Subject: Electric orchard scanning vehicle

Hello,

We count blossom and fruit for growers, and we build our own field equipment. We now need an electric two-seat side-by-side utility vehicle that carries an orchard scanner. One pass down an alley must record pictures and the 3D shape of the trees on both sides. We would build 20 a year.

Trees are up to 4 m tall and stand 2 m from the middle of the alley. Pictures taken at noon, at dusk and at night must be comparable. We scan at 15 km/h on level grass, drive at 25 km/h on farm tracks, and climb 15% ramps at 18 km/h fully loaded. Full load is two people of 90 kg and 200 kg of equipment, scanner included. A half day is 20 km of alleys with the scanner switched on for five hours. Everything recharges overnight from 230 V sockets.

Branches brush the machine, the ground is rough and dusty, and days reach 40 °C. Both seats need three-point belts. The driver, or someone standing beside the scanner, must be able to stop the drive and the scanner.

Our transporter and sheds allow 3.4 m length, 2.0 m width over everything, 2.2 m height and 1,100 kg without people. A warning beacon may stand higher on the road. Out of season the scanner comes off in one lift; the shed hoist takes 125 kg. The vehicle also pulls our 200 kg tool cart on level ground, with 25 kg on its 50 mm coupling. Our tow fittings have a 2 inch square shank and a 5/8 inch pin.

We aim for 45,000 euros a machine in parts and labour, with very little money for tooling. We have a general metalworking, plastics and electronics shop, and regular suppliers for castings, forgings, mouldings, gears, heat treatment and coatings.

Please send us a design.

Regards,
Field Equipment Manager

The designer's answer:

## What the alleys ask for

I estimate 880 kg empty with a 90 kg scanner. Two people and 110 kg of other equipment make 1,170 kg.

- **Level grass**, rolling coefficient taken as 0.08: 1,170 × 9.81 × 0.08 = 918 N.
- **15% ramp:** 1,702 N of slope and 908 N of rolling make 2,610 N.
- **Bumps:** 2 g on the chassis, 3 g on the scanner and deck.

## Choices that fix the layout

| Question | Chosen | Why the others lose |
|---|---|---|
| Where the scanner rides | Flat deck behind the cab | It stands 1.0 m tall. On the 1.96 m roof that makes nearly 3 m, against 2.2 m. A trailer breaks the 3.4 m length. |
| Drive | One motor, gearbox and differential | Gearless wheel motors would each need 2,610 × 0.32 / 2 = 418 N·m on the ramp, and would add weight to the wheels. |
| Rear axle | Two arms a side | A live axle with the motor on it would put over 40 kg on the unsprung side, under the cameras. |
| Traction batteries | Eight 12 V, 150 Ah lead-acid | Four reach only about 17 km. Lithium saves weight that the limit doesn't demand, at a price that the budget does feel. |
| Scanner frame | Slotted aluminium profile | A welded frame fixes every sensor position before the first field trial. |

## Seeing both rows in one pass

Each row has one camera and two strobes. The cameras lie across the centre line, so two in one plane would collide. The left row's set stands 320 to 345 mm behind the right row's.

Each 130° lens looks 20° up and covers 45° below to 85° above level. The top of a 4 m tree at 2 m is only 52° up. Over the lower strobe's hood the camera still sees the ground about 1.8 m out.

At 15 km/h the trees pass at 4.2 m/s, so a 0.1 ms exposure smears 0.4 mm. In that time a steady 36 W lamp gives 4 mJ. A 36 W strobe fired five times a second has up to 7 J a flash, which is why I use strobes against changing daylight.

One lidar spins about the direction of travel and measures both rows. It hangs at the rear end of the ridge, behind the deck, tyres and hitch, so its middle plane is clear to the ground.

Cameras and strobes are clamped by hand; motors would spend money on angles that are set once. A strobe of about 2 kg, 85 mm off its hinge, needs 5 N·m at 3 g. An M8 lever at an assumed 5 kN gives 5,000 × 0.15 × 2 × 0.01 = 15 N·m.

## One motor for grass and ramps

The motor gives 25 N·m rated and 110 N·m peak. Two 33:65 gear pairs and a 37:8 final drive make 17.9:1. With 90% efficiency and 320 mm tyres:

| Case | Motor needs | Motor has |
|---|---|---|
| Level grass | 18 N·m; 4.3 kW at 15 km/h | 25 N·m, 5 kW rated |
| 15% ramp | 52 N·m; 14.5 kW at 18 km/h | 110 N·m, 22 kW peak |

At 4,800 rpm it runs 32 km/h. The second pinion sees 217 N·m at peak: 5.3 kN on 25 mm wide, module 2.5 teeth, about 230 MPa at the root. That calls for case-hardened steel.

## Frame, wheels and deck

Two 40 × 50 × 3 mm rails run from the hitch to the bumper. Batteries and people put about 1,050 N·m on each, or 160 MPa; at 2 g that is 320 of 355 MPa before the welded frame above helps.

The rear arms swing ±15°, about 157 mm at the wheel. Each damper stands on the upper arm, because the half shaft runs just below in the same plane. Struts carry the front. Four hydraulic discs brake the vehicle, and two cable calipers park it.

Three 30 × 50 × 4 mm bearers carry the deck. If one took all 200 kg at 3 g at mid-span, it would see 5,886 N × 510 mm / 4 = 750 N·m, about 117 MPa. The deck's 367 mm overhang beyond each top rail, where other equipment stands, is still to be worked out.

## Twenty a year, almost no tooling

| Pieces | Material | Process and what it asks |
|---|---|---|
| Scanner bars | 6063-T6 profile | Sawn, most of them jig-drilled; one section throughout |
| Hoods, case, joining plates | 5052-H32 sheet | Laser cut, folded where needed |
| Camera tubes, bezels, caps | 6061-T6 | Bored or turned; round seal seats |
| Chassis, arms | Mostly S355 tube and plate; S235 floor | Sawn or laser cut, welded; straight members |
| Deck rim, side and nose bars | S235 tube | Bent; one radius in each piece |
| Deck plate | S235, 3 mm | Punched and embossed; flat under the scanner |
| Uprights, knuckles, gearbox halves | 6061-T6 | Milled; bearing seats reachable from one side |
| Hubs | 7075-T6 | Turned, broached |
| Gears | 16MnCr5 | Hobbed, broached, hardened, ground |
| Roof, bonnet, dash, side panels | ASA, 5 mm | Thermoformed; draft and round edges |
| Mast head, drive pocket | PA12 | Sintered from powder; no tool |

Moulded panels and cast gearboxes would need tools that 20 machines a year can't repay.

Motor, final drive, half shafts, wheels, dampers, struts, steering rack, calipers, seats, belts, strobes, cameras and lidar are bought.

## Power, cables and hoses

The scanner has its own two 12 V, 70 Ah batteries, so it lifts off complete. Its leads leave the case through 13 glands, and those to the sensors and strobes are strapped to the frame. Traction strings use 35 mm² cable and the common leads 70 mm². The phase cables wear conduit over the gearbox. Brake hoses are braided PTFE. Stop buttons on the dash and the scanner's case each drop the traction contactor and the relay for strobes, lidar and cameras.

## Building it and taking the scanner off

Weld and coat the chassis; fit the drive unit, steering gear, wheel corners, pedals, batteries, deck, cage and panels, then the wheels. The scanner is built aside and lifted on. Four U-bolts hold it; eight nuts, one plug and the loom's tapes free it. The hoist needs four lifting points on the legs.

## Check against the brief

The model doesn't yet have the changes that this section calls for: it still has the eye bolts, the 350 A controller, only one scanner button, the dash button too far ahead and the unproven cage.

- **Length, width, height:** met. 3.06 of 3.4 m from lidar to nose bar, 1.77 of 2.0 m over the mirrors, 1.96 of 2.2 m with the beacon folded.
- **Mass, 1,100 kg:** met on estimate, 880 kg. It may come out nearer 950 kg; weigh the first one.
- **Full load:** to be tested, with strain gauges on the backbone, once the fatigue of its welds and the deck's overhang have been worked out.
- **15 km/h on grass:** to be tested; it rests on the rolling coefficient.
- **25 km/h:** the gearing allows 32 km/h. Holding 25 km/h on the rated 5 kW needs a track with a rolling coefficient of about 0.05 or less; to be tested.
- **Ramp:** torque met. The speed is to be tested: 14.5 kW / (0.9 × 48 V) is 336 A, and the controller allows 350 A after the first 10 s, so sagging batteries or a heavier vehicle would cost speed. At 950 kg empty it is already 356 A, so a controller with a higher lasting current must be chosen before release. The climb also takes twice the motor's rated torque, so its length is to be tested.
- **20 km and five hours:** to be tested. 14.4 kWh × 0.7 usable × 0.75 efficiency / 918 N gives about 30 km; 1.68 kWh × 0.8 / 226 W gives 5.9 h.
- **Overnight charging:** to be tested. 20 km takes about 142 Ah, or 7 h at 20 A from a separate 48 V wall charger, which is not part of the machine; the scanner takes up to 9 h at 8 A.
- **4 m trees, both sides:** pictures met by the viewing angles, 85° up where the treetop needs 52°, and the ground from 1.8 m out. The lidar's 3D shape is to be tested at 15 km/h.
- **Comparable pictures:** to be tested.
- **Branches, dust, 40 °C:** to be tested. The controller would reach about 72 °C (160 W over 5 W/K).
- **Scanner lift:** mass met on estimate, 90 kg of 125 kg. The slings must be spread to clear the upper strobes, and they pull the eye bolts partly sideways, so the lift itself is missed. Before any lift, lifting points rated for sideways pull must replace the eye bolts, secured against sliding along the legs; their size and a spreader, for which the hoist leaves 35 kg, have to be worked out, and the lift is then to be tested.
- **Tool cart:** 1,075 N needed on the level, 1,262 N rated; the receiver takes your fittings (52 mm inside for 50.8, a 16.5 mm hole for the 15.9 mm pin). At 2 g, 25 kg on the ball puts 125 N·m on the receiver, about 8 MPa. Met on estimate.
- **Belts:** fitted; anchorages to be pull-tested.
- **Stopping from seat and scanner:** met from the scanner's left side, where the case has its button, 0.34 m in from the deck's edge and 1.0 m up; missed from the right side, where the case is in the way, so before release a second scanner button must go there, wired into both stop loops; its housing, its place on the frame and its cable's way into the case have to be worked out. Missed from the seat too: the dash button lies nearly 0.9 m ahead of the seat back, too far for most belted drivers, and must move beside the steering wheel before release. Its bracket and the loom's way to it have to be worked out; the belted driver's reach to it is then to be tested.
- **45,000 euros:** not costed; parts and labour have to be priced before release. Lead-acid batteries, stock sections, hand-set angles and processes that need little tooling serve it.

The cage is not proven as roll-over protection. Its pillars, joints and feet must be worked out and load-tested for the loaded vehicle before anyone drives it in the field; stronger tube would add weight.

Still open: the outer front wheel runs a circle of about 7 m, so the driver can't turn straight into the next 4 m alley. Please tell me whether your headlands let him skip an alley or shunt; if not, the steering or the wheelbase must change.

design.py (build123d, millimetres) builds the pieces and their assembly, and ends with product, the parts list, where each made piece names the folder of its shop programs. Part 1 of 7:

FILE: design.py
"""Orchard scanner on an electric side-by-side. x points to the vehicle's right, y forward, z up."""

import math
from collections import defaultdict, namedtuple
from contextlib import contextmanager
from functools import cache

from build123d import *


X, Y, Z = Vector(1, 0, 0), Vector(0, 1, 0), Vector(0, 0, 1)
BOTH = (-1, 1)
SIDE = {-1: "left", 1: "right"}
CUT = Mode.SUBTRACT

# A sawn length of stock. size: (w, h, wall), (d, wall) or (d,); w lies along across; cuts: the normals of its ends.
Member = namedtuple("Member", "size start end across cuts", defaults=[None, (None, None)])


def sin(degrees):
    return math.sin(math.radians(degrees))


def cos(degrees):
    return math.cos(math.radians(degrees))


def tan(degrees):
    return math.tan(math.radians(degrees))


# ---- Sizes: metric fasteners
PITCH = {3: 0.5, 4: 0.7, 5: 0.8, 6: 1, 8: 1.25, 10: 1.5, 12: 1.75, 16: 2, 20: 2.5}
CLEAR = {3: 3.4, 4: 4.5, 5: 5.5, 6: 6.6, 8: 9, 10: 10.5, 12: 12.5}
FLATS = {4: 7, 5: 8, 6: 10, 8: 13, 10: 16, 12: 18, 16: 24, 20: 30}
HEX_HEAD = {6: 4, 8: 5.3, 10: 6.4, 12: 7.5}
CAP_HEAD = {3: 5.5, 4: 7, 5: 8.5, 6: 10, 8: 13}
BUTTON_HEAD = {3: 5.7, 4: 7.6, 5: 9.5, 6: 10.5, 8: 14}
LOCK_NUT = {4: 3.2, 5: 4.7, 6: 5.2, 8: 6.8, 10: 8.4, 12: 10.8, 20: 18}
STUD_HEIGHT = 20

# ---- Sizes: scanner frame, of 40 x 40 profile with 8 mm slots
PROFILE = 40
HALF = PROFILE / 2
SLOT, SLOT_LIP, SLOT_ROOM, SLOT_FLOOR, CORE_BORE = 8.2, 4, 20, 9, 6.8
DOWEL_D, DOWEL_BACK = 15, 25
NUT_PITCH = 25
DECK_TOP = 812
BASE_Z = DECK_TOP + HALF
BASE_TOP = DECK_TOP + PROFILE
FOOT_X, LEG_LEAN = 290, 25
REAR_FRAME_Y, MID_RAIL_Y, FRONT_FRAME_Y = -230, 110, 320
CROSS_HALF = FOOT_X - HALF
BEARER_X = (-170, -15, 125)
BEARER_Y, BEARER_HALF = (REAR_FRAME_Y + MID_RAIL_Y) / 2, (MID_RAIL_Y - REAR_FRAME_Y - PROFILE) / 2
OUTRIGGER_Y, OUTRIGGER_LENGTH = {-1: -380, 1: -40}, 200
RIDGE_Z, RIDGE_REAR = 1485, -510
APEX_Z, APEX_HALF = RIDGE_Z - PROFILE, 46
LEG_LENGTH = (APEX_Z - HALF - BASE_TOP) / cos(LEG_LEAN)
CROSS_TIE_Z, SIDE_TIE_Z, EYE_Z = 1130, 1160, 1099
UPPER_ARM_Y, UPPER_ARM_LENGTH = {-1: -90, 1: -410}, 95
MAST_Y, MAST_LENGTH = -262, 285
ANTENNA_Y, ANTENNA_POST_LENGTH = 200, 220
GUSSET_T, GUSSET_EDGE = 5, 12
FOOT_GUSSET = (228, 902)  # x on the rail, z on the leg
TIE_GUSSET = (88, 1086)
APEX_GUSSET_Z = 1385
NAME_PLATE = (282, 74, 2)
NAME_PLATE_Z, NAME_SCREW_Z, WASHER_T = 1175, 1195, 1.6
CORNER_LEG, CORNER_HOLE = 80, 62
U_BOLT_X, U_BOLT_SPAN = 198, 47
STRAP_W, STRAP_T, STRAP_BUNDLES = 13, 1.4, {"Cable strap": 6.6, "Bundle strap": 19}

# ---- Sizes: strobes, about their hinge; x runs from the window to the tail
HINGE_HEIGHT, HINGE_GAP, HINGE_SCREW_X = 27, 24, 28
STROBE_FACE, STROBE_TOP, STROBE_HALF = -92, 134, 60
STROBE_PLATE_T = 6
STROBE_BOTTOM = HINGE_HEIGHT + STROBE_PLATE_T
STROBE_LEAD = (84, -26, STROBE_BOTTOM - 4)
SHEET = 2
SHROUD_LENGTH, SHROUD_BOTTOM = 62, 8
HOOD_LENGTH, HOOD_LIP, HOOD_SIDE = 245, 27, 108
HOOD_SCREWS = [(STROBE_FACE + 14, 121), (STROBE_FACE + 42, 121)]
# name: the hinge's place, the side that it lights, degrees upward, the lever's side (y) and its angle, and the range
STROBES = {
    "lower left": ((-440, OUTRIGGER_Y[-1], BASE_TOP + HINGE_HEIGHT), -1, -12, -1, -60, [-30, 34]),
    "lower right": ((450, OUTRIGGER_Y[1], BASE_TOP + HINGE_HEIGHT), 1, -12, 1, -15, [-34, 26]),
    "upper left": ((-88, UPPER_ARM_Y[-1], RIDGE_Z + HALF + HINGE_HEIGHT), 1, 31, -1, 195, [-54, 8]),
    "upper right": ((88, UPPER_ARM_Y[1], RIDGE_Z + HALF + HINGE_HEIGHT), -1, 35, 1, 204, [-58, 8]),
}

# ---- Sizes: cameras, along their line of sight from the collar; lidar; mast head
CAMERA_Y, CAMERA_Z, CAMERA_TILT, CAMERA_TRIM = {-1: -405, 1: -60}, 1402, 20, 5
TUBE_D, TUBE_BORE, TUBE_REAR, TUBE_FRONT = 65, 57, -165, 30
SPIGOT_D, SEAL_ROOT_D, SEAL_WIDTH, SEAL_BACK, TUBE_SCREW_BACK = 56.8, 53.8, 2.8, 16, 6
TUBE_WALL, TUBE_MOUTH, TUBE_LEAD_IN, TUBE_SEATS = 4.5, (58.6, 10), 3, (22, 52)  # the O-rings pass the screw holes untouched
FLUTE_R, FLUTE_DEPTH, FLUTE_SPAN, FLUTE_ANGLES = 8, 1.2, (-144, -92), range(0, 360, 60)
ELBOW_SEAT = (18, 1.4)  # spot face for its seal
BARREL_LENGTH, BARREL_BORE, CAMERA_SCREW_R = 40, 38, 23.5
DOME_D, LENS_BORE = 50, [(16.5, 54), (11, -4)]
ELBOW_Z, ELBOW_LEAD = -128, (18, 0, 9)
CAMERA_SOCKET = (0, 0, -54)
COLLAR_T, COLLAR_R, COLLAR_PAD, COLLAR_LOCK, COLLAR_PINCH, COLLAR_SLIT = 24, 39, 50, 24, -47, 2
CAMERA_BRACKET_T, CAMERA_NUT_Y = 6, 94
LIDAR_D, LIDAR_LENGTH, LIDAR_Z, LIDAR_PINS = 103, 72, 1395, 88.9  # base with a 1/4-20 thread and two 4 mm dowel holes
LIDAR_BRACKET_T, LIDAR_NUT, LIDAR_LEAD = 5, 44, (0, -LIDAR_D / 2 - 12, 10)
MAST_TAB_T, MAST_SCREW_DOWN, SENSOR_UP, SENSOR_Y = 8, 18, 13, {1: 10, -1: 34}

# ---- Sizes: computer case, about the middle of its underside; supply
CASE_W, CASE_H, LID_LIP, LID_GAP = 280, 195, 24, 4
MOUNT_H = 13
CASE_AT = (-126, -50, BASE_TOP + MOUNT_H)
CASE_FEET = [(x - CASE_AT[0], y) for x in BEARER_X[:2] for y in (-120, 120)]
LOCK_Y = 105
LOCK_TAB_T, LOCK_TAB_DOWN, LID_SPACER, CLINCH_HOLE = 4, 6, (14, 3), 8.7
GLAND_PLATE_T, GLAND_PITCH = 6, 32
COMPUTER, COMPUTER_X = (64, 190, 88), -92
COMPUTER_Y = -25
COMPUTER_FEET = [(x * 20, y * 80) for x in BOTH for y in BOTH]
BOARD, BOARD_X, BOARD_LIFT = (120, 220, 1.6), 32, 10
BOARD_SOCKETS = {"lower left": "J4", "upper right": "J5", "upper left": "J6", "triggers": "J8", "sensors": "J9", "lower right": "J7", "supply": "J1"}
BOARD_HOLES = [(x * 55, y) for x in BOTH for y in (-105, 0, 105)]
COMPUTER_SOCKETS = {"drive": "push-pull 10", "switch": "RJ45", "lidar": "RJ45", "left camera": "RJ45", "right camera": "RJ45", "antenna": "SMA"}
GLAND_ROWS = {95: BOARD_SOCKETS, 155: COMPUTER_SOCKETS}
GLANDS = {name: (-105 + k * GLAND_PITCH, z) for z, row in GLAND_ROWS.items() for k, name in enumerate(row)}
CASE_SWITCHES = {"Stop button": (105, 135, 22), "Logging switch": (105, 80, 12), "Stop socket": (72, 135, 12)}  # y, z, hole in the left wall
FILTER_W, FILTER_T, FAN_D, FAN_AT = 76, 9, 60, (-57, 132)
FILTER_SCREWS = [(x * 30, y * 30) for x in BOTH for y in BOTH]
POCKET, POCKET_AT, POCKET_SCREW = (156, 42, 20), (30, 72), 74
DRIVE = (138, 86, 14)
NETWORK_SWITCH, NETWORK_SWITCH_AT, NETWORK_SCREW = (72, 34, 22), (28, 44), 26
SCANNER_BATTERY, SCANNER_BATTERY_AT = (305, 172, 225), (158, 187)
TRAY_T, TRAY_HALF, TRAY_DEPTH, TRAY_SCREW, TRAY_BOLT_X = 3, 341, 206, 94, 319
CHARGER, CHARGER_Y = (185, 100, 60), 22
BATTERY_STOP_T, BATTERY_PAD_T, FUSE_HOLDER, FUSE_X, FUSE_FEET = 5, 2, (56, 24, 26), -150, 68
ISOLATOR, ISOLATOR_Y, ISOLATOR_FEET = (44, 70, 40), 215, 88

# ---- Sizes: wheels and hubs, about the middle of the bearing's housing; z points outward and y up
REAR_AXLE_Y, WHEELBASE, TYRE_R, HUB_X = 65, 1830, 320, 525
FRONT_AXLE_Y = REAR_AXLE_Y + WHEELBASE
WHEEL_OUT, BEAD_R, BEAD_HALF, TREAD_ROWS = 60, 152.5, 76, 36  # 12 inch rim
UPRIGHT_T, UPRIGHT_W, UPRIGHT_X = 44, 100, 475
UPRIGHT_Z = UPRIGHT_X - HUB_X  # of the rear pivots; the bearing lies further out, inside the wheel
HUB_BEARING, HUB_SEAT_D, CARRIER_SEAT_D, BEARING_SHOULDER_D = (35, 64, 37), 35.015, 63.92, 56  # a wheel bearing's fits: m5 on the hub, T7 in the aluminium, to stay tight at 100 C
BEARING_Z = UPRIGHT_T / 2 - HUB_BEARING[2]
BEARING_PLATE_T, BEARING_SCREWS = 10, [(x * 37, y * 31) for x in BOTH for y in BOTH]
PLATE_DOWELS, PLATE_DOWEL, PLATE_DOWEL_HOLE = [(s * 39, s * 15) for s in BOTH], (8, 24), 8.05  # pressed in the carrier, they take the brake torque
PLATE_DOWEL_SEAT = 7.98  # reamed under size, so that the m6 dowels stay tight in the warm aluminium
CALIPER_SCREWS = [(108, s * 22) for s in BOTH]
HOSE_PORT, HOSE_TIE_UP, HOSE_TIE_OFF = (106, 0), 116, 5
DISC_D, DISC_T, DISC_BORE = 220, 4.6, 70
FLANGE_Z, WHEEL_FACE_Z, WHEEL_PILOT, WHEEL_DISC_T = 64, 78, 60, 4
HUB_NOSE_Z, HUB_SHOULDER_R, HUB_FILLET, STUD_SEAT = WHEEL_FACE_Z + 8, 23.5, 2.5, 11
AXLE_WASHER_T, AXLE_NUT_H, SPLIT_PIN_UP = 3, 22, 18.5
NUT_SEAT = [(5.5, -3), (5.5 + 4 * tan(30), 1)]  # (r, z) of the wheel nuts' 60 degree cone
WHEEL_STUDS = [(78 * cos(a), 78 * sin(a)) for a in range(45, 360, 90)]  # 4 on a 156 mm circle

# ---- Sizes: suspension and steering; pivots are (x, z) on the right side
ARM_SPREAD, ARM_TUBE, ARM_SWING = 150, (30, 4), 15
PIVOT_W, SLEEVE_LENGTH, BUSH_D, PIVOT_TUBE = 50, 44, 24, (18, 3.5)
SHIM_T, LEAD_IN = 1, 0.5  # each fork is two shims wider than its tube; they are picked to fill the gap as welded and coated, and to centre the arm
TOWER_GAP, UPRIGHT_TUBE = PIVOT_W + 2 * SHIM_T, UPRIGHT_W + PIVOT_W - SLEEVE_LENGTH
REAR_ARMS = {"lower": ((171, 283), (UPRIGHT_X, 256)), "upper": ((184, 395), (UPRIGHT_X, 400))}
LEG_ROOT, ARM_PLATES = 79, {"lower": (170, 250, 4), "upper": (150, 238, 8)}  # gusset and saddle: from, to, thickness
CLEVIS_T, CLEVIS_H, CLEVIS_DEPTH, CLEVIS_GAP = 8, 44, 34, UPRIGHT_TUBE + 2 * SHIM_T
DAMPER_ALONG, DAMPER_EYE_UP, DAMPER_TOP, DAMPER_EYE_W, TAB_T = 200, 42, (258, 706), 30, 6
DAMPER_GAP = DAMPER_EYE_W + 2 * SHIM_T  # both of a damper's forks are shimmed like those of the arms
DAMPER_SEATS, REAR_COIL = (66, 40), (80, 12, 9.5)  # coil: outside, wire, turns; it holds the arms level with two aboard
FRONT_PIVOT, FRONT_SWING, CASTER = (165, 275), 14, 4  # the caster gives 22 of trail
PIVOT_BEAM_HALF, BALL_LIFT, BALL_SEAT_D, BALL_PLATE_T = 120, 24, 32, 20
BALL_CLIP, BALL_GROOVE_W, BALL_GROOVE_EDGE = (30.3, 37.5, 1.5), 1.6, 2.6  # circlip DIN 471 32 x 1.5: groove, outside, thickness
BALL_GROOVE_Z = -BALL_LIFT - BALL_PLATE_T / 2 - 1.2  # below the ball, with room for the plate as rolled and coated
SLEEVE_SPIGOT_D, SLEEVE_COLLAR = 29.4, (33, 8)  # 0.3 a side under the raw inside of the wishbone's beam
BALL_R, BALL_DOWN, BALL_SHANK, PINCH_LUG, PINCH_SLIT = 13.5, 96, (18, 27), 40, 2
STRUT_FOOT, STRUT_TOP, STRUT_BOLTS, STRUT_LUG = (430, 390), (360, 858), (78, 110), 24
STRUT_SEATS, FRONT_COIL, STRUT_MOUNT_BOLT = (210, 38), (104, 11, 9), 32
COIL_PILOT_R, COIL_PILOT_H = FRONT_COIL[0] / 2 - FRONT_COIL[1] - 0.75, 12  # a spigot on each seat centres the spring
KNUCKLE_BOTTOM, PINCH_BOLT = -72, (-60, -11)
ROD_END, ARM_BAR = (-72, -125, 66), (25, 20)  # the rod's ball lies inboard of the king pin, so the inner wheel turns further
RACK_AT, RACK_TRAVEL, RACK_BALL_X, STEERING_TURN = (0, FRONT_AXLE_Y - 80, 405), 70, 50, 450
COLUMN_X, COLUMN_SKEW, COLUMN_RAKE, COLUMN_LENGTH, COLUMN_TUBE = -205, 4.5, 31, 1030, (500, 941)
COLUMN_STOCK, COLUMN_SEAT, COLUMN_SCREW_BACK, COLUMN_SPACER = (38, 3.5), (32, 26), 12, (26.9, 2.3)
COLUMN_GUSSET_T, COLUMN_GUSSET_SEAM, COLUMN_GUSSET_JAW = 4, (510, 680), 16
SHAFT_D, STEERING_WHEEL_R, WHEEL_HUB = 22, 165, (-85, -50)
YOKE_ENDS, YOKE_GRIP, YOKE_BOLT, SHAFT_GROOVE = (44, 380), 26, (12.5, 13), (16.6, 7)
DOUBLE_D, DOUBLE_D_PLAY = (19.05, 14), 0.05  # the upper yoke's bore, 3/4 inch DD: across the round and the flats
WHEEL_TAPER, TAPER_LENGTH, TAPER_DRAW = 1 / 10, 36, 2  # shaft end to DIN 1448, 22 x 36; it stops short of the hub's floor, so the bolt draws it tight
WHEEL_KEY, KEY_FLOOR, KEY_UP = (4, 20), 7.8, 15  # parallel key DIN 6885 A 4 x 4 x 20

# ---- Sizes: drive train
MOTOR_Z, MOTOR_D, MOTOR_REAR, FINAL_DRIVE_Z = 585, 172, -35, 355
MOTOR_TIE_BOLTS = [(80 * cos(a), 80 * sin(a)) for a in (42, 138)]  # their heads lie in scallops of the end shield
GEARBOX_Y, CASE_HALF, CASE_FLOOR, SHAFT_RELIEF = 200, 50, 20, 3
MODULE, PINION_TEETH, WHEEL_TEETH, GEAR_FACE, GEAR_BOSS, BACKLASH = 2.5, 33, 65, 25, 3, 0.15
GEAR_BOSS_D, LAY_RELIEF_D, LAY_RACE, FLANGE_PILOT, DOWEL_SEATS = 38, 44, (31, 8), 70, (5, 5.05)
DOWEL_DEPTH, DOWEL_SLOT = 12, 6.5  # the cover's upper seat is a slot, so the dowels' distance is free to stray
GEAR_SPLINE, HUB_SPLINE, COLUMN_SPLINE, SPLINE_PLAY = 30, 24, 20, 0.06  # DIN 5480, module 1: 30 x 28, 24 x 22 and 20 x 18 teeth
GEAR_LAND_D, GEAR_FLOAT, LAY_FLOAT = 33.4, 0.1, 0.3  # end play of the gears on the layshaft, and of the layshaft in the case
FINAL_RATIO, LAY_BEARING, LAY_SEAT_D = 37 / 8, (25, 52, 15), 25.012  # seat m5
GEAR_DISTANCE = MODULE * (PINION_TEETH + WHEEL_TEETH) / 2
DROP = MOTOR_Z - FINAL_DRIVE_Z
SHAFTS = {"output": (0, 0), "lay": (math.sqrt(GEAR_DISTANCE**2 - (DROP / 2) ** 2), DROP / 2), "motor": (0, DROP)}
GEAR_ROOM_R, GEARBOX_R, GEARBOX_WALL = 87, 105, 11
FLANGE_SCREWS = [(50 * cos(a), 50 * sin(a)) for a in range(45, 360, 90)]
FINAL_DRIVE_FEET = [(x * 40, REAR_AXLE_Y + y * 35) for x in BOTH for y in BOTH]
INNER_JOINT_X, OUTER_JOINT_Z, JOINT_R = 135, -118, 33
MOTOR_BRACKET_BOLTS = ([(x, 445) for x in (-80, 0, 80)], [(s * 60, 545) for s in BOTH])
TRACTION_BATTERY, BATTERY_PITCH, BATTERY_FRAME, HOLD_DOWN = (330, 180, 275), 194, (24, 12), (30, 20, 2)
HOLD_DOWN_TOP = TRACTION_BATTERY[2] + BATTERY_PAD_T + HOLD_DOWN[1]
FRONT_ROW_W = 5 * BATTERY_PITCH + TRACTION_BATTERY[1]
FRONT_BATTERY_Y, REAR_BATTERY_AT = 918, (335, 590)
CONTROLLER, CONTROLLER_AT = (170, 230, 80), (-60, 585)
CONTROLLER_FEET = [(x * 75, y * 60) for x in BOTH for y in BOTH]
CONTROLLER_STUDS = {"U": (-25, -95), "V": (15, -95), "W": (55, -95), "plus": (50, 25), "left": (-40, 90), "right": (20, 90)}
SINK_T, SINK_LENGTH, SINK_FIN, SINK_FINS = 8, 160, (2.5, 68), range(-60, 61, 10)
CONTROLLER_LIFT, STAND_T = SINK_FIN[1] + 2, 3  # controller and contactor stand so far above the floor
TWIN_FAN, TWIN_FAN_UP, FAN_PLATE_T, FAN_THROAT = (122, 60, 25), 42, 4, 56
TWIN_FAN_AXES, TWIN_FAN_SCREWS = [(s * 31, 0) for s in BOTH], [(x * 56, y * 25) for x in BOTH for y in BOTH]
CONTACTOR_STUDS = {"in": (0, -42), "out": (0, 10)}
DISCONNECT, DISCONNECT_FEET = (196, 50, 24), [(s * 112, 0) for s in BOTH]
DISCONNECT_STUDS = {name: (x, 0, DISCONNECT[2] + 4) for name, x in (("left", -80), ("out", 35), ("right", 80))}
MOTOR_STUDS = {phase: (x, MOTOR_D / 2 + 14, MOTOR_REAR - GEARBOX_Y + 60) for phase, x in zip("UVW", (36, 0, -36))}
CONTACTOR_AT, CONTACTOR_FEET = (100, 600), [(0, s * 75) for s in BOTH]

# ---- Sizes: chassis
RAIL_X, RAIL_BOTTOM, RAIL_TOP, FLOOR_Z, FLOOR_T, SKID_T = 115, 250, 300, 340, 2, 12
TOP_RAIL_X, TOP_RAIL_Z, SILL_X = 255, 749, 650
TAIL_Y, CAB_Y, SEAT_Y, TOE_Y, DASH_Y, NOSE_Y = 480, 720, 1110, 1380, 1740, 2290
DASH_Z, CAB_POST_TOP, CAGE_PLATE_T = 900, 852, 10
CAGE_BOLTS = [[(x, s * 56) for s in BOTH] for x in (-35, 11)]  # two rows, so that a foot takes a sideways moment; x runs outward
TOWER_T, TOWER_FOOT_X, TOWER_HEAD_X, TOWER_BOLT = 4, 128, 238, (212, 445)
TOWER_LEAN = math.degrees(math.atan2(TOWER_HEAD_X - TOWER_FOOT_X, TOP_RAIL_Z - 20 - RAIL_TOP))
CRUSH_WALL, CRUSH_TUBES = 2.5, {"Long crush tube": (10, 16, 47), "Beam crush tube": (8, 14, 38), "Deck crush tube": (8, 14, 27), "Brace crush tube": (8, 14, 13)}  # bolt, outside, length
MOTOR_BEAM_Z, HITCH_Z, HITCH_PIN_Y, HITCH_DROP, HITCH_CLIP_X = 452, 320, -110, 78, 34
HITCH_PIN_D, HITCH_PIN_HOLE = 15.9, 16.5  # the 5/8 inch pin of a 2 inch receiver (SAE class III)
MOTOR_BEAM_X = TOWER_FOOT_X + (MOTOR_BEAM_Z - RAIL_TOP) * tan(TOWER_LEAN)


def across_vehicle(size, half, y, z):
    return Member(size, (-half, y, z), (half, y, z))


BACKBONE = Member((40, 50, 3), (RAIL_X, -40, RAIL_TOP - 25), (RAIL_X, NOSE_Y, RAIL_TOP - 25))
HITCH_BEAM = across_vehicle((40, 40, 3), RAIL_X - 20, -20, RAIL_BOTTOM + 20)
RECEIVER = Member((60, 60, 4), (0, -150, HITCH_Z), (0, -10, HITCH_Z))  # for a 2 inch square shank
MOTOR_BEAM = across_vehicle((50, 50, 3), MOTOR_BEAM_X, MOTOR_REAR + 25, MOTOR_BEAM_Z)._replace(cuts=[(s * cos(TOWER_LEAN), 0, -sin(TOWER_LEAN)) for s in BOTH])
TOP_RAIL = Member((40, 30, 3), (TOP_RAIL_X, -310, TOP_RAIL_Z - 5), (TOP_RAIL_X, CAB_Y - 25, TOP_RAIL_Z - 5))
TAIL_BEAM = across_vehicle((40, 40, 2), SILL_X - 25, TAIL_Y, FLOOR_Z - 20)
FLOOR_BEAM = across_vehicle((40, 40, 3), SILL_X - 25, 0, FLOOR_Z - 20)
SILL = Member((50, 40, 2), (SILL_X, CAB_Y - 35, FLOOR_Z - 20), (SILL_X, TOE_Y + 40, FLOOR_Z - 20))
CAB_POST = Member((50, 50, 2), (SILL_X, CAB_Y, FLOOR_Z), (SILL_X, CAB_Y, CAB_POST_TOP))
CAB_BEAM = across_vehicle((50, 40, 4), SILL_X - 25, CAB_Y, TOP_RAIL_Z)  # it bears 13.5 kN from each buckle
SEAT_POST = Member((50, 40, 2), (SILL_X, SEAT_Y, FLOOR_Z), (SILL_X, SEAT_Y, TOP_RAIL_Z - 20))
SEAT_BEAM = across_vehicle((40, 40, 2), SILL_X + 24, SEAT_Y, TOP_RAIL_Z)
SEAT_RAIL = Member((40, 40, 2), (SILL_X, CAB_Y + 25, TOP_RAIL_Z), (SILL_X, SEAT_Y - 20, TOP_RAIL_Z))
TOE_POST = Member((50, 50, 2), (SILL_X, TOE_Y, FLOOR_Z), (SILL_X, DASH_Y, DASH_Z - 20), X, (Z, Z))
DASH_BEAM = across_vehicle((60, 40, 2), SILL_X + 24, DASH_Y, DASH_Z)
STRUT_BEAM = across_vehicle((100, 40, 3), 425, FRONT_AXLE_Y - 20, DASH_Z)
STRUT_POST = Member((50, 30, 3), (RAIL_X, FRONT_AXLE_Y, RAIL_TOP), (240, FRONT_AXLE_Y, DASH_Z - 20), Y, (Z, Z))
COWL_RAIL = Member((40, 40, 2), (240, DASH_Y + 30, DASH_Z), (240, FRONT_AXLE_Y - 70, DASH_Z))
FOOTWELL_X, FOOTWELL_T, BULKHEAD_Y = 270, 3, 1750
FOOTWELL = [(TOE_Y + 12, FLOOR_Z), (1640, FLOOR_Z), (BULKHEAD_Y + FOOTWELL_T, 470), (BULKHEAD_Y + FOOTWELL_T, DASH_Z - 20)]  # its underside (y, z), between the front wheels
FOOTWELL_BEAM, FOOTWELL_BEAMS = across_vehicle((40, 40, 2), FOOTWELL_X, 0, 0), [(1600, FLOOR_Z - 20), (BULKHEAD_Y + FOOTWELL_T + 20, 640)]
NOSE_POST = Member((40, 40, 2), (RAIL_X, NOSE_Y - 20, RAIL_TOP), (RAIL_X, NOSE_Y - 20, 830))
NOSE_RAIL = Member((30, 30, 2), (RAIL_X, FRONT_AXLE_Y + 30, DASH_Z), (RAIL_X, NOSE_Y - 40, 800), X, (Y, Y))
BONNET_BEAM = across_vehicle((40, 30, 2), 360, NOSE_Y - 20, NOSE_POST.end[2] + 15)
BONNET_ARM = Member((30, 30, 2), (345, FRONT_AXLE_Y + 45, DASH_Z), (590, FRONT_AXLE_Y + 45, DASH_Z))
BUMPER_BEAM = across_vehicle((50, 50, 3), 300, NOSE_Y + 25, RAIL_TOP - 25)
BAR_TUBE, BAR_BEND, BAR_X, BAR_POST_X, STEP_Y = (38, 2.5), 120, 795, 250, (790, 1230)
SIDE_BAR = [(0, 700, FLOOR_Z - 20), (0, 1400, FLOOR_Z - 20), (0, 1560, 1050), (0, 2160, 930)]
NOSE_BAR_AT = (2460, 870)
BAR_POST_HOLES = [(-7, -130), (-93, -470)]  # on the post's middle line; they hold it while its edges are chamfered
NOSE_BAR = [(-BAR_X, *SIDE_BAR[-1][1:]), (-BAR_X, *NOSE_BAR_AT), (BAR_X, *NOSE_BAR_AT), (BAR_X, *SIDE_BAR[-1][1:])]

# ---- Sizes: deck
DECK_T, DECK_HALF, DECK_REAR, DECK_FRONT, DECK_CORNER, DECK_TUBE = 3, 622, -406, 576, 110, (48, 3)
DECK_Y, DECK_UNDER = (DECK_REAR + DECK_FRONT) / 2, DECK_TOP - DECK_T
DECK_RIM = [(-DECK_HALF, 0, 0), (-DECK_HALF, DECK_REAR - DECK_Y, 0), (DECK_HALF, DECK_REAR - DECK_Y, 0), (DECK_HALF, 0, 0)]
DECK_BEARER = across_vehicle((30, 50, 4), DECK_HALF - DECK_TUBE[0] / 2, 0, DECK_UNDER - 25)
DECK_BEARER_Y, DECK_BOSS_D = (-150, 215, 440), 16
TREAD_LUG, TREAD_PITCH = (24, 3, 1.2), 42  # the tread is embossed, wider apart than on rolled plate
DECK_STOP = (70, PROFILE, 3)
TAIL_LAMP, TAIL_LAMP_AT, TAIL_LAMP_SCREW, TAIL_BRACKET_T = (194, 50, 24), (401, -345, 730), 84, 5

# ---- Sizes: cage and body
CAB_LEAN, ROOF_TILT, CAGE_TOP_X = 8, 2.5, 600
CAGE_FOOT_Z = CAB_POST_TOP + 2 * CAGE_PLATE_T
REAR_PILLAR = Member((50, 60, 2.5), (SILL_X, CAB_Y, CAGE_FOOT_Z), (CAGE_TOP_X, CAB_Y - 963 * tan(CAB_LEAN), CAGE_FOOT_Z + 963), X, (Z, Z))
FRONT_PILLAR = Member((50, 60, 2.5), (SILL_X, DASH_Y, DASH_Z + 20 + 2 * CAGE_PLATE_T), (CAGE_TOP_X, 1630, 1880), X, (Z, Z))
REAR_HEADER_AT, FRONT_HEADER_AT, ROOF_RAIL_Z = (590, 1782), (1633, 1856), (1794, 1855)
PANEL_T = 5
ROOF_AT, ROOF_HALF, ROOF_LENGTH, ROOF_EAR = (0, 524, 1770), 640, 1190, 33
ROOF_CORNER, ROOF_EAR_PLAN, ROOF_EAR_SLANT, ROOF_DRAIN_X = 40, (55, 90), 48, 212
ROOF_STEP, ROOF_CREASE = 2, [(588, 66, 10), (538, 66, 10), (532, 23, 16), (384, 23, 16), (344, 45, 16)]  # the rear face stands back above this line (x, z)
ROOF_ARCH = [(700, 88), (470, 117, 1600), (298, 128, 30), (284, 119, 14), (172, 119, 14), (146, 136, 36)]
ROOF_SCREWS = [(s * x, z) for s in BOTH for x, z in ((562, 1812), (280, 1792))]
ROOF_BOSS_X, BOSS_D = 365, 20
BACK_PANEL_HALF, BACK_PANEL_SPAN, BACK_PLATE_T, SHOULDER_V = 600, (-70, 400), 10, 355  # up the pillars from their feet
BACK_BEAD, BACK_PIPS = (540, 582, 190, 305), [(342, 231), (505, 130)]  # an upright rib and two round bosses on each side
BACK_BOLTS = [(586, 380), (586, 352), (586, 62)]
BRACE_BOLTS, BRACE = [(586, 96), (402, 300)], (30, 15, 2)
SEAT_BACK_BOLT_X, SEAT_PEG_X, CUSHION_T = 300, 400, 115
CUSHION_SLITS = [(44, 45), (14, 160)]  # width and reach of the room for each buckle's lug and stalk
GROMMET_HOLE, GROMMET_BORE, GROMMET_LIP = 24, 14, 2
BELT_Z, BELT_LUG_T, BELT_IN, BELT_W, BELT_T, TONGUE_Z = (950, 1680), 10, 38, 47, 1.2, 1345
BUCKLE_AT, BUCKLE_RISE, STALK = (95, CAB_Y + 10, TOP_RAIL_Z + 42), 45, (30, 198)  # the stalk's bolt, its angle, its width and length
LAP_AT, LAP_LUG_T, FITTING_T, FITTING_BAR = (825, 795), 6, 4, (36, 44)  # (y, z) of the outer bolt, from which the lap strap rises at about 50 degrees
SIDE_PANEL_X = SILL_X + 25.06
SIDE_PANEL = [(690, 350, 30), (1420, 350, 40), (1660, 745, 160), (2150, 770, 30), (2150, 880, 60), (1790, 1010, 100), (1640, 1010, 40), (1330, 470, 60), (1170, 470, 40), (1150, 800, 70), (860, 880, 100), (790, 1040, 30), (690, 1040, 30)]  # (y, z)
SIDE_SCREWS = {"cab": [(CAB_Y + 12, 440), (CAB_Y + 12, 800)], "seat": [(SEAT_Y, 620)], "toe": [(1508, 572), (1700, 820)]}
BONNET_REAR, BONNET_RIM = 1830, 800
BONNET_SCREW, DASH_SCREW = (170, FRONT_AXLE_Y, 1010), (450, DASH_Y, 1080)
SHORT_BOSS, BONNET_HOLE, BONNET_WELL_R = 35, 9, 13  # the holes leave the panel room to grow in the sun
BONNET_SIDE_SCREW, BONNET_NOSE_SCREW = ((x - 30, y, z + bar.size[1] / 2 + SHORT_BOSS + PANEL_T) for bar in (BONNET_ARM, BONNET_BEAM) for x, y, z in [bar.end])
BONNET_SCREWS = [(s * x, y, z) for s in BOTH for x, y, z in (BONNET_SCREW, BONNET_SIDE_SCREW, BONNET_NOSE_SCREW)]
FASCIA_Z, FASCIA_SCREWS, HEAD_LAMP_X = 680, [(x * RAIL_X, y * 50) for x in BOTH for y in BOTH], 370
KICK_SCREWS = [(s * 450, TOP_RAIL_Z) for s in BOTH] + [(s * SILL_X, 420) for s in BOTH]
GUARD_SCREW_X = (360, 580)
PEDAL_X, PEDAL_Z, PEDAL_BOLTS = {"accelerator": -25, "brake": -135}, 820, [(s * 30, v) for s in BOTH for v in (36, -136)]
PEDAL_HINGE, PEDAL_LENGTH, PEDAL_REST, PEDAL_STROKE = 70, 320, 16, {"accelerator": 12, "brake": 22}  # the brake's pad travels 122
PUSH_ROD_DOWN, PUSH_ROD_LENGTH, PUSH_ROD_HOLE, CYLINDER_BORE = 64, 100, 32, 19.05  # 5 to 1, so the piston travels 24
FORK_W, CLEVIS_PIN, CLEVIS_WASHER_T = 20, (8, 28, 23.1), 2  # pin to ISO 2341 B: diameter, length, and its cross hole from the head
CYLINDER_BOLTS, BRAKE_PORTS = [(s * 30, 0) for s in BOTH], {(s, axle): (s * 10, -22, z) for axle, z in (("rear", -65), ("front", -110)) for s in BOTH}
LEVER_AT, LEVER_BOLTS, LEVER_LEAD, LEVER_PLATE_T = (50, 1270), [(0, -50), (0, 70)], (0, 25), 6
DASH_SWITCHES, CHARGE_SOCKET_AT = {"Key switch": (-90, 1680), "Stop button": (-25, 1680)}, (0, 680)
MIRROR_Z, BEACON_Z, BEACON_REST_Z, HANDLE_Z = 1290, 1700, 1325, 1550
MIRROR_OUTLINE = [(78, -48, 30), (228, -48, 34), (222, 144, 40), (84, 144, 34)]
BEACON_HINGE = (26, -80, 62)


# ---- Places and features that many pieces share
def at(origin=(0, 0, 0), z=Z, x=None):
    """The place whose z axis, and as nearly as it can its x axis, point these ways."""
    z = Vector(z).normalized()
    x = Vector(x) if x is not None else Y if abs(z.X) > 0.9 else X
    return Location(Plane(origin, x_dir=x - z * x.dot(z), z_dir=z))


def spot(place, point):
    return Vector(point).transform(Matrix(place.wrapped.Transformation()))


def heading(place, way=Z):
    return spot(place, way) - place.position


def on_side(side, place, flip="x"):
    """A place on the right, or its twin on the left for a piece that is symmetric across its own flip axis."""
    if side > 0:
        return place
    origin, x, z = (Vector(-v.X, v.Y, v.Z) for v in (place.position, heading(place, X), heading(place)))
    return at(origin, -z if flip == "z" else z, -x if flip == "x" else x)


def half_turn(when):
    return Rot(0, 0, 180 if when else 0)


def rounded_line(points, radii, closed=False):
    """Straights through the points, with an arc at each corner that has a radius."""
    points, corners = [Vector(p) for p in points], []
    for k, (p, r) in enumerate(zip(points, radii)):
        if not r:
            corners.append([p])
            continue
        a, b = (points[k - 1] - p).normalized(), (points[(k + 1) % len(points)] - p).normalized()
        half = a.get_angle(b) / 2
        corners.append([p + a * (r / tan(half)), p + (a + b).normalized() * (r / sin(half) - r), p + b * (r / tan(half))])
    with BuildLine() as line:
        for k, corner in enumerate(corners):
            if len(corner) == 3:
                ThreePointArc(*corner)
            onward = corners[(k + 1) % len(corners)][0]
            if (closed or k + 1 < len(corners)) and (onward - corner[-1]).length > 1e-6:
                Line(corner[-1], onward)
    return line.wire()


def anticlockwise(points):
    area = sum(a[0] * b[1] - a[1] * b[0] for a, b in zip(points, [*points[1:], points[0]]))
    return list(points if area > 0 else points[::-1])


def outline(points, plane=Plane.XY):
    """A sketch through corners (u, v) or (u, v, radius)."""
    points = anticlockwise(points)
    with BuildSketch(plane) as sketch:
        add(Face(rounded_line([p[:2] for p in points], [sum(p[2:]) for p in points], closed=True)))
    return sketch.sketch


def beside(points, distance, closed):
    """The corners of the line that runs so far to the left of this one, with concentric arcs."""
    flat, moved = [Vector(p[:2]) for p in points], []
    for k, p in enumerate(flat):
        a, b = (p - flat[k - 1]).normalized(), (flat[(k + 1) % len(flat)] - p).normalized()
        if not closed:
            a, b = b if k == 0 else a, a if k == len(flat) - 1 else b
        q = p + Z.cross(a + b) * (distance / (1 + a.dot(b)))
        r = sum(points[k][2:])
        moved.append((q.X, q.Y, r and max(r - distance * math.copysign(1, a.cross(b).Z), 0)))
    return moved


def inset(points, distance):
    return beside(anticlockwise(points), distance, True)


def around(points, radius):
    """The corners of a band drawn round circles at these points."""
    return [(u, v, radius) for u, v, _ in inset(points, -radius)]


def oblong(u0, u1, v0, v1, r=0):
    return [(u0, v0, r), (u1, v0, r), (u1, v1, r), (u0, v1, r)]


def symmetric(points):
    return [*points, *[(-p[0], *p[1:]) for p in points[::-1] if p[0]]]


def is_corner(sketch, vertex):
    a, b = [edge % end for edge in sketch.edges() for end in (0, 1) if (edge @ end - Vector(vertex)).length < 1e-5]
    return abs(a.dot(b)) < 0.99


def bend_radius(t):
    return t if t < 3 else 1.25 * t


def folded(points, t, plane):
    """The section of a bent sheet that lies to the left of this line."""
    middle = beside(points, t / 2, False)
    middle = [(u, v, bend_radius(t) + t / 2 if 0 < k < len(middle) - 1 else 0) for k, (u, v, _) in enumerate(middle)]
    return outline(beside(middle, t / 2, False) + beside(middle, -t / 2, False)[::-1], plane)


def turned(points, mode=Mode.ADD):
    """Revolves corners (r, z) about the z axis."""
    revolve(outline(points, Plane.XZ), Axis.Z, mode=mode)


def block(x, y, z, r=0, edge=0, mode=Mode.ADD):
    """A block between these limits, with upright corners of radius r, or all its edges rounded."""
    with BuildPart(mode=Mode.PRIVATE) as solid:
        extrude(outline(oblong(*x, *y, r), Plane.XY.offset(min(z))), abs(z[1] - z[0]))
        if edge:
            fillet(solid.edges(), edge)
    add(solid.part, mode=mode)


def span(size, middle=0):
    return middle - size / 2, middle + size / 2


def boss(d, points, way, length, mode=Mode.ADD):
    with Locations(*[at(p, way) for p in points]):
        Cylinder(d / 2, length, align=(Align.CENTER, Align.CENTER, Align.MIN), mode=mode)


def holes(d, points, way, depth):
    boss(d, points, way, depth, CUT)


def blind_holes(d, points, way, depth):
    """Drilled holes that end in the drill's point."""
    holes(d, points, way, depth)
    with Locations(*[at(Vector(p) + Vector(way) * depth, way) for p in points]):
        Cone(d / 2, 0, d / 2 / tan(59), align=(Align.CENTER, Align.CENTER, Align.MIN), mode=CUT)


def tapped(m, points, way, depth):
    """Blind threads, drilled three pitches deeper."""
    holes(m, points, way, depth)
    blind_holes(m - PITCH[m], points, way, depth + 3 * PITCH[m])


def hexagon(flats, z0, z1, mode=Mode.ADD):
    r = flats / 2 / cos(30)
    extrude(outline([(r * cos(a), r * sin(a)) for a in range(0, 360, 60)], Plane.XY.offset(z0)), z1 - z0, mode=mode)


def plate(points, t, *hole_sets):
    """A flat piece; each set of holes is (diameter, places)."""
    with BuildPart() as piece:
        extrude(outline(points), t)
        for d, places in hole_sets:
            holes(d, places, Z, t)
    return piece.part


def ring(d, bore, z0, z1, edge=0):
    with BuildPart() as piece:
        turned(oblong(bore / 2, d / 2, z0, z1))
        if edge:
            chamfer(piece.edges().filter_by(GeomType.CIRCLE), edge)
    return piece.part


# ---- Standard parts
def shank(d, length):
    turned([(0, 0), (d / 2, 0), (d / 2, 0.5 - length), (d / 2 - 0.5, -length), (0, -length)])


def make_button_screw(d, length):
    r, h = BUTTON_HEAD[d] / 2, 0.55 * d
    with BuildPart() as screw:
        shank(d, length)
        turned([(0, 0), (r, 0), (r, 0.2 * h), (0.8 * r, 0.6 * h), (0.45 * r, h), (0, h)])
        hexagon(0.62 * d, 0.3 * h, h, CUT)
    return screw.part


def make_cap_screw(d, length):
    r = CAP_HEAD[d] / 2
    with BuildPart() as screw:
        shank(d, length)
        turned([(0, 0), (r, 0), (r, 0.9 * d), (0.9 * r, d), (0, d)])
        hexagon(0.8 * d, 0.45 * d, d, CUT)
    return screw.part


def make_bolt(d, length):
    with BuildPart() as bolt:
        shank(d, length)
        hexagon(FLATS[d], 0, HEX_HEAD[d])
    return bolt.part


def make_flange_bolt(d, length):
    with BuildPart() as bolt:
        shank(d, length)
        turned([(0, 0), (1.1 * d, 0), (1.1 * d, 0.15 * d), (0.7 * d, 0.32 * d), (0, 0.32 * d)])
        hexagon(1.5 * d, 0, 0.92 * d)
    return bolt.part


def make_tapping_screw(d, length):
    with BuildPart() as screw:
        turned([(0, -length), (0.1 * d, -length), (d / 2, 0.8 * d - length), (d / 2, 0), (0.95 * d, 0), (0.95 * d, 0.48 * d), (0.63 * d, 0.83 * d), (0, 0.83 * d)])
        hexagon(0.6 * d, 0.4 * d, d, CUT)
    return screw.part


def make_lock_nut(d):
    h, r = LOCK_NUT[d], FLATS[d] / 2
    with BuildPart() as nut:
        hexagon(FLATS[d], 0, h)
        turned([(0, h), (0.94 * r, h), (0.8 * r, h + 0.3 * d), (0, h + 0.3 * d)])
        Hole(d / 2)
    return nut.part


def make_dowel_pin(d, length):
    return ring(d, 0, 0, length, 0.4)


def battery_studs(size):
    """Plus and minus, on the face that a ring terminal lies on."""
    return [(s * (size[0] / 2 - 35), size[1] / 2 - 35, size[2] + 4) for s in (1, -1)]


def studs(places, way):
    """M8 terminals, each with its nut drawn a lug's thickness off the seat."""
    boss(16, places, -way, 8)
    boss(8, places, way, STUD_HEIGHT)
    with Locations(*[at(p, way) for p in places]):
        add(Pos(0, 0, 3) * make_lock_nut(8))


def make_terminal_boot():
    """It is pushed onto the stud, over the nut and the lug, which leaves along x."""
    with BuildPart() as boot:
        turned([(0, -2), (13, -2), (13, STUD_HEIGHT + 3, 5), (0, STUD_HEIGHT + 3)])
        extrude(outline(symmetric([(11, -2), (11, 19, 7)]), Plane.YZ), 24)
        holes(22, [(0, 0, -2)], Z, 15)
        block((8, 24), span(18), (-2, 16), mode=CUT)
        holes(7.75, [(0, 0, 0)], Z, STUD_HEIGHT)  # 3% under the stud
    return boot.part


def battery_case(size):
    with BuildPart() as case:
        block(span(size[0] - 4), span(size[1] - 4), (0, size[2] - 28), r=8)
    return case.part


def battery_lid(size):
    length, width, height = size
    with BuildPart() as lid:
        block(span(length), span(width), (height - 28, height), r=9)
        for s in BOTH:
            block(span(16, s * length / 2), span(90), (height - 22, height - 10), mode=CUT)  # grips
        boss(24, [(x, -width / 4, height) for x in (-100, -66, -32, 32, 66, 100)], Z, 5)  # cell caps
        studs(battery_studs(size), Z)
    return lid.part


# ---- Scanner frame
def leg_x(z):
    return FOOT_X - (z - BASE_TOP) * tan(LEG_LEAN)


def leg_pair(z, side=1):
    """The two screws of a double nut in a leg, the lower one first."""
    return [(side * leg_x(h), h) for h in span(NUT_PITCH * cos(LEG_LEAN), z)]


@cache
def profile_section():
    under = HALF - SLOT_LIP
    slot = symmetric([(SLOT / 2, HALF), (SLOT / 2, under), (SLOT_ROOM / 2, under), (SLOT_ROOM / 2, SLOT_FLOOR + 3), (SLOT_ROOM / 2 - 3, SLOT_FLOOR)])
    with BuildSketch() as section:
        RectangleRounded(PROFILE, PROFILE, 2.5)
        Circle(CORE_BORE / 2, mode=CUT)
        with GridLocations(30, 30, 2, 2):
            Rectangle(6, 6, mode=CUT)
        with PolarLocations(0, 4):
            add(outline(slot), mode=CUT)
    return section.sketch


def profile_bar(start, end, dowels=(), screws=(), mitres=(0, 0)):
    """Profile along z. dowels and screws: (z, the face that the dowel or the screw's head lies in)."""
    with BuildPart() as bar:
        extrude(Pos(0, 0, start - HALF) * profile_section(), end - start + PROFILE)
        for z, mitre, keep in zip((start, end), mitres, (Keep.TOP, Keep.BOTTOM)):
            split(bisect_by=Plane((0, 0, z), z_dir=(-sin(mitre), 0, cos(mitre))), keep=keep)
        for z, face in dowels:
            holes(DOWEL_D, [face * HALF + Z * z], -face, 32)
        if screws:
            with Locations(*[at(face * HALF + Z * z, face) for z, face in screws]):
                Hole(11 / 2, SLOT_LIP + 1)
            with Locations(*[at(Z * z, face) for z, face in dict(screws).items()]):
                Cylinder(CLEAR[6] / 2, PROFILE, mode=CUT)
    return bar.part


def joined_both_ends(half, face):
    return [(s * (half - DOWEL_BACK), face) for s in BOTH]


def base_rail(side, rear):
    screws = [(y, X * side) for y in (REAR_FRAME_Y, MID_RAIL_Y, FRONT_FRAME_Y)] + [(OUTRIGGER_Y[side], X * -side)]
    return profile_bar(rear - HALF, FRONT_FRAME_Y + HALF, screws=screws)


def make_left_base_rail():
    return base_rail(-1, OUTRIGGER_Y[-1])


def make_right_base_rail():
    return base_rail(1, REAR_FRAME_Y)


def make_cross_rail():
    return profile_bar(-CROSS_HALF, CROSS_HALF, joined_both_ends(CROSS_HALF, -X), [(x, X * s) for x in BEARER_X for s in BOTH])


def make_front_cross_rail():
    return profile_bar(-CROSS_HALF, CROSS_HALF, joined_both_ends(CROSS_HALF, X))


def make_equipment_rail():
    return profile_bar(-BEARER_HALF, BEARER_HALF, joined_both_ends(BEARER_HALF, X))


def make_outrigger():
    return profile_bar(0, OUTRIGGER_LENGTH, [(DOWEL_BACK, -X)])


def make_leg():
    tie = (SIDE_TIE_Z - BASE_TOP) / cos(LEG_LEAN)
    return profile_bar(0, LEG_LENGTH, screws=[(tie, Y), (tie, -Y)], mitres=(-LEG_LEAN, -LEG_LEAN))


def make_cross_tie():
    half = leg_x(CROSS_TIE_Z) - HALF / cos(LEG_LEAN)
    return profile_bar(-half, half, mitres=(LEG_LEAN, -LEG_LEAN))


def make_side_tie():
    half = (FRONT_FRAME_Y - REAR_FRAME_Y - PROFILE) / 2
    return profile_bar(-half, half, joined_both_ends(half, X))


def make_apex_block():
    return profile_bar(-APEX_HALF, APEX_HALF)


def make_ridge():
    screws = [(REAR_FRAME_Y, -Y), (FRONT_FRAME_Y, -Y), (MAST_Y, Y), (ANTENNA_Y, Y), *[(UPPER_ARM_Y[s], X * -s) for s in BOTH]]
    return profile_bar(RIDGE_REAR, FRONT_FRAME_Y + HALF, screws=screws)


def make_strobe_arm():
    return profile_bar(0, UPPER_ARM_LENGTH, [(DOWEL_BACK, -X)])


def make_mast():
    return profile_bar(0, MAST_LENGTH, [(DOWEL_BACK, Y)])


def make_antenna_post():
    with BuildPart() as post:
        add(profile_bar(0, ANTENNA_POST_LENGTH, [(DOWEL_BACK, Y)]))
        holes(8, [(0, 0, ANTENNA_POST_LENGTH)], -Z, 20)  # M8 for the antenna's stud
    return post.part

def gusset_holes(kind):
    """Screw places (x, z) of the right-hand joining plates, in turn round the plate."""
    if kind == "apex":
        return [*leg_pair(APEX_GUSSET_Z), *[(x, APEX_Z) for x in span(-NUT_PITCH)], *leg_pair(APEX_GUSSET_Z, -1)[::-1]]
    (x, z), level = (FOOT_GUSSET, BASE_Z) if kind == "foot" else (TIE_GUSSET, CROSS_TIE_Z)
    return [*leg_pair(z), *[(u, level) for u in span(NUT_PITCH if kind == "foot" else -NUT_PITCH, x)]]


def gusset(kind):
    (x0, z0), *_ = places = gusset_holes(kind)
    places = [(x - x0, z - z0) for x, z in places]
    corners = [places[k] for k in (0, 2, 3, 5)] if kind == "apex" else places
    return plate(around(corners, GUSSET_EDGE), GUSSET_T, (CLEAR[6], places))


def make_foot_plate():
    return gusset("foot")


def make_tie_plate():
    return gusset("tie")


def make_apex_plate():
    return gusset("apex")


def make_name_plate():
    w, h, t = NAME_PLATE
    return plate(oblong(*span(w), *span(h), 4), t, (CLEAR[6], [(s * leg_x(NAME_SCREW_Z), NAME_SCREW_Z - NAME_PLATE_Z) for s in BOTH]))


def make_washer():
    return ring(12, 6.4, 0, WASHER_T)


def make_wide_washer():
    return ring(18, 6.4, 0, WASHER_T)


def slot_nut(m, places):
    """Its origin lies in the profile's face, and x runs along the slot."""
    section = symmetric([(3.9, -0.5), (3.9, -SLOT_LIP), (9.5, -SLOT_LIP), (9.5, -7.5), (7, -10)])
    with BuildPart() as nut:
        extrude(outline(section, Plane.YZ), max(places) + 10, both=True)
        holes(m, [(x, 0, 0) for x in places], -Z, 10)
    return nut.part


def make_slot_nut():
    return slot_nut(6, [0])


def make_eye_nut():
    return slot_nut(8, [0])


def make_double_slot_nut():
    return slot_nut(6, span(NUT_PITCH))


def make_cross_dowel():
    r = DOWEL_D / 2 - 0.02
    with BuildPart() as dowel:
        turned([(0, -28), (r - 1, -28), (r, -27), (r, 0), (5, 0), (5, -1.5), (0, -1.5)])
        hexagon(5, -6, 0, CUT)
        holes(6, [(-r, 0, -HALF)], X, DOWEL_D)
    return dowel.part


def make_corner_bracket():
    with BuildPart() as bracket:
        extrude(outline([(0, 0), (CORNER_LEG, 0), (CORNER_LEG, 6), (6, CORNER_LEG), (0, CORNER_LEG)]), 14, both=True)
        block((5, CORNER_LEG), (5, CORNER_LEG), span(20), mode=CUT)
        extrude(outline([(14, 14, 4), (56, 14, 4), (14, 56, 4)]), 14, both=True, mode=CUT)
        holes(CLEAR[6], [(CORNER_HOLE, 0, 0)], Y, 5)
        holes(CLEAR[6], [(0, CORNER_HOLE, 0)], X, 5)
    return bracket.part


def make_eye_bolt():
    with BuildPart() as eye:
        shank(8, 10)
        turned([(0, 0), (14, 0), (14, 5), (8, 15), (0, 15)])
        with Locations((0, 0, 37)):
            Torus(23, 6, rotation=(90, 0, 0))
    return eye.part


def make_u_bolt():
    half = U_BOLT_SPAN / 2
    with BuildPart() as bolt:
        with BuildSketch(Plane((-half, 0, -60))):
            Circle(3)
        sweep(path=rounded_line([(-half, 0, -60), (-half, 0, 3), (half, 0, 3), (half, 0, -60)], [0, 6, 6, 0]))
    return bolt.part


def make_backing_plate():
    return plate(oblong(*span(75), *span(30), 4), 4, (CLEAR[6], [(x, 0) for x in span(U_BOLT_SPAN)]))


def strap(bundle):
    """It is wound once round a bundle, and then round the profile that runs along z beside it."""
    eye = [(0, HALF + STRAP_T + bundle / 2, -STRAP_W / 2)]
    with BuildPart() as band:
        block(span(PROFILE + 2 * STRAP_T), span(PROFILE + 2 * STRAP_T), span(STRAP_W), r=2.5 + STRAP_T)
        boss(bundle + 2 * STRAP_T, eye, Z, STRAP_W)
        block(span(PROFILE), span(PROFILE), span(STRAP_W), r=2.5, mode=CUT)
        holes(bundle, eye, Z, STRAP_W)
    return band.part


def make_cable_strap():
    return strap(STRAP_BUNDLES["Cable strap"])


def make_bundle_strap():
    return strap(STRAP_BUNDLES["Bundle strap"])


# ---- Strobes
def make_hinge_fork():
    with BuildPart() as fork:
        extrude(outline(symmetric([(HALF, -HINGE_HEIGHT), (17, 17, 16)]), Plane.XZ), HALF, both=True)
        block(span(PROFILE), span(HINGE_GAP), (6 - HINGE_HEIGHT, HALF), mode=CUT)
        boss(24, [(0, HALF, 0)], Y, 2)
        holes(8, [(0, 0, 0)], Y, PROFILE)
        holes(8.2, [(0, 0, 0)], -Y, PROFILE)
        holes(CLEAR[6], [(0, 0, -HINGE_HEIGHT)], Z, 6)
    return fork.part


def make_hinge_tongue():
    with BuildPart() as tongue:
        extrude(outline(symmetric([(16, -16, 15.5), (16, HINGE_HEIGHT)]), Plane.XZ), HINGE_GAP / 2, both=True)
        block(span(72), span(PROFILE), (HINGE_HEIGHT - 6, HINGE_HEIGHT), r=5)
        holes(8.2, [(0, -HALF, 0)], Y, PROFILE)
        holes(CLEAR[6], [(s * HINGE_SCREW_X, 0, HINGE_HEIGHT) for s in BOTH], -Z, 6)
    return tongue.part


def make_clamping_lever():
    with BuildPart() as lever:
        shank(8, PROFILE)
        turned([(0, 0), (8, 0), (8, 6), (10, 8), (10, 22, 3), (0, 22)])
        extrude(outline([(0, -7), (70, -4.5, 4), (70, 4.5, 4), (0, 7)], Plane.XY.offset(13)), 7)
    return lever.part


def make_strobe_plate():
    return plate(oblong(STROBE_FACE + 6, 42, *span(2 * STROBE_HALF - 4), 6), STROBE_PLATE_T, (CLEAR[6], [(s * HINGE_SCREW_X, 0) for s in BOTH]))


def hood_screws(side, y):
    return [(x, side * y, z) for x, z in HOOD_SCREWS]


def make_strobe():
    """The housing holds the capacitor and its driver behind a conical reflector."""
    front, middle = STROBE_FACE + 10, (STROBE_BOTTOM + STROBE_TOP) / 2
    section = oblong(-STROBE_HALF, STROBE_HALF, STROBE_BOTTOM, STROBE_TOP, 8)
    with BuildPart() as strobe:
        extrude(outline([(y, z, 22 if z < middle else r) for y, z, r in section], Plane.YZ.offset(front)), 72 - front)
        tail = [(72, 57, STROBE_BOTTOM + 1, 122), (104, 55, STROBE_BOTTOM + 3, 120), (126, 44, STROBE_BOTTOM + 22, 106)]
        loft([outline(oblong(-w, w, z0, z1, 24), Plane.YZ.offset(x)) for x, w, z0, z1 in tail], ruled=True)
        with Locations(at((front, 0, middle), X)):
            Cone(44, 28, 26, align=(Align.CENTER, Align.CENTER, Align.MIN), mode=CUT)
        boss(12, [STROBE_LEAD], Z, 10)
        holes(6, [(s * HINGE_SCREW_X, 0, STROBE_BOTTOM) for s in BOTH], Z, 12)
        for s in BOTH:
            holes(4, hood_screws(s, STROBE_HALF), Y * -s, 10)
    return strobe.part


def make_flash_tube():
    with BuildPart() as tube:
        with Locations((0, 0, -12)):
            Torus(21, 4.5)
        for s in BOTH:
            block(span(8), span(12, s * 21), (-26, -6))
    return tube.part


def make_strobe_window():
    return ring(96, 0, 0, 3)
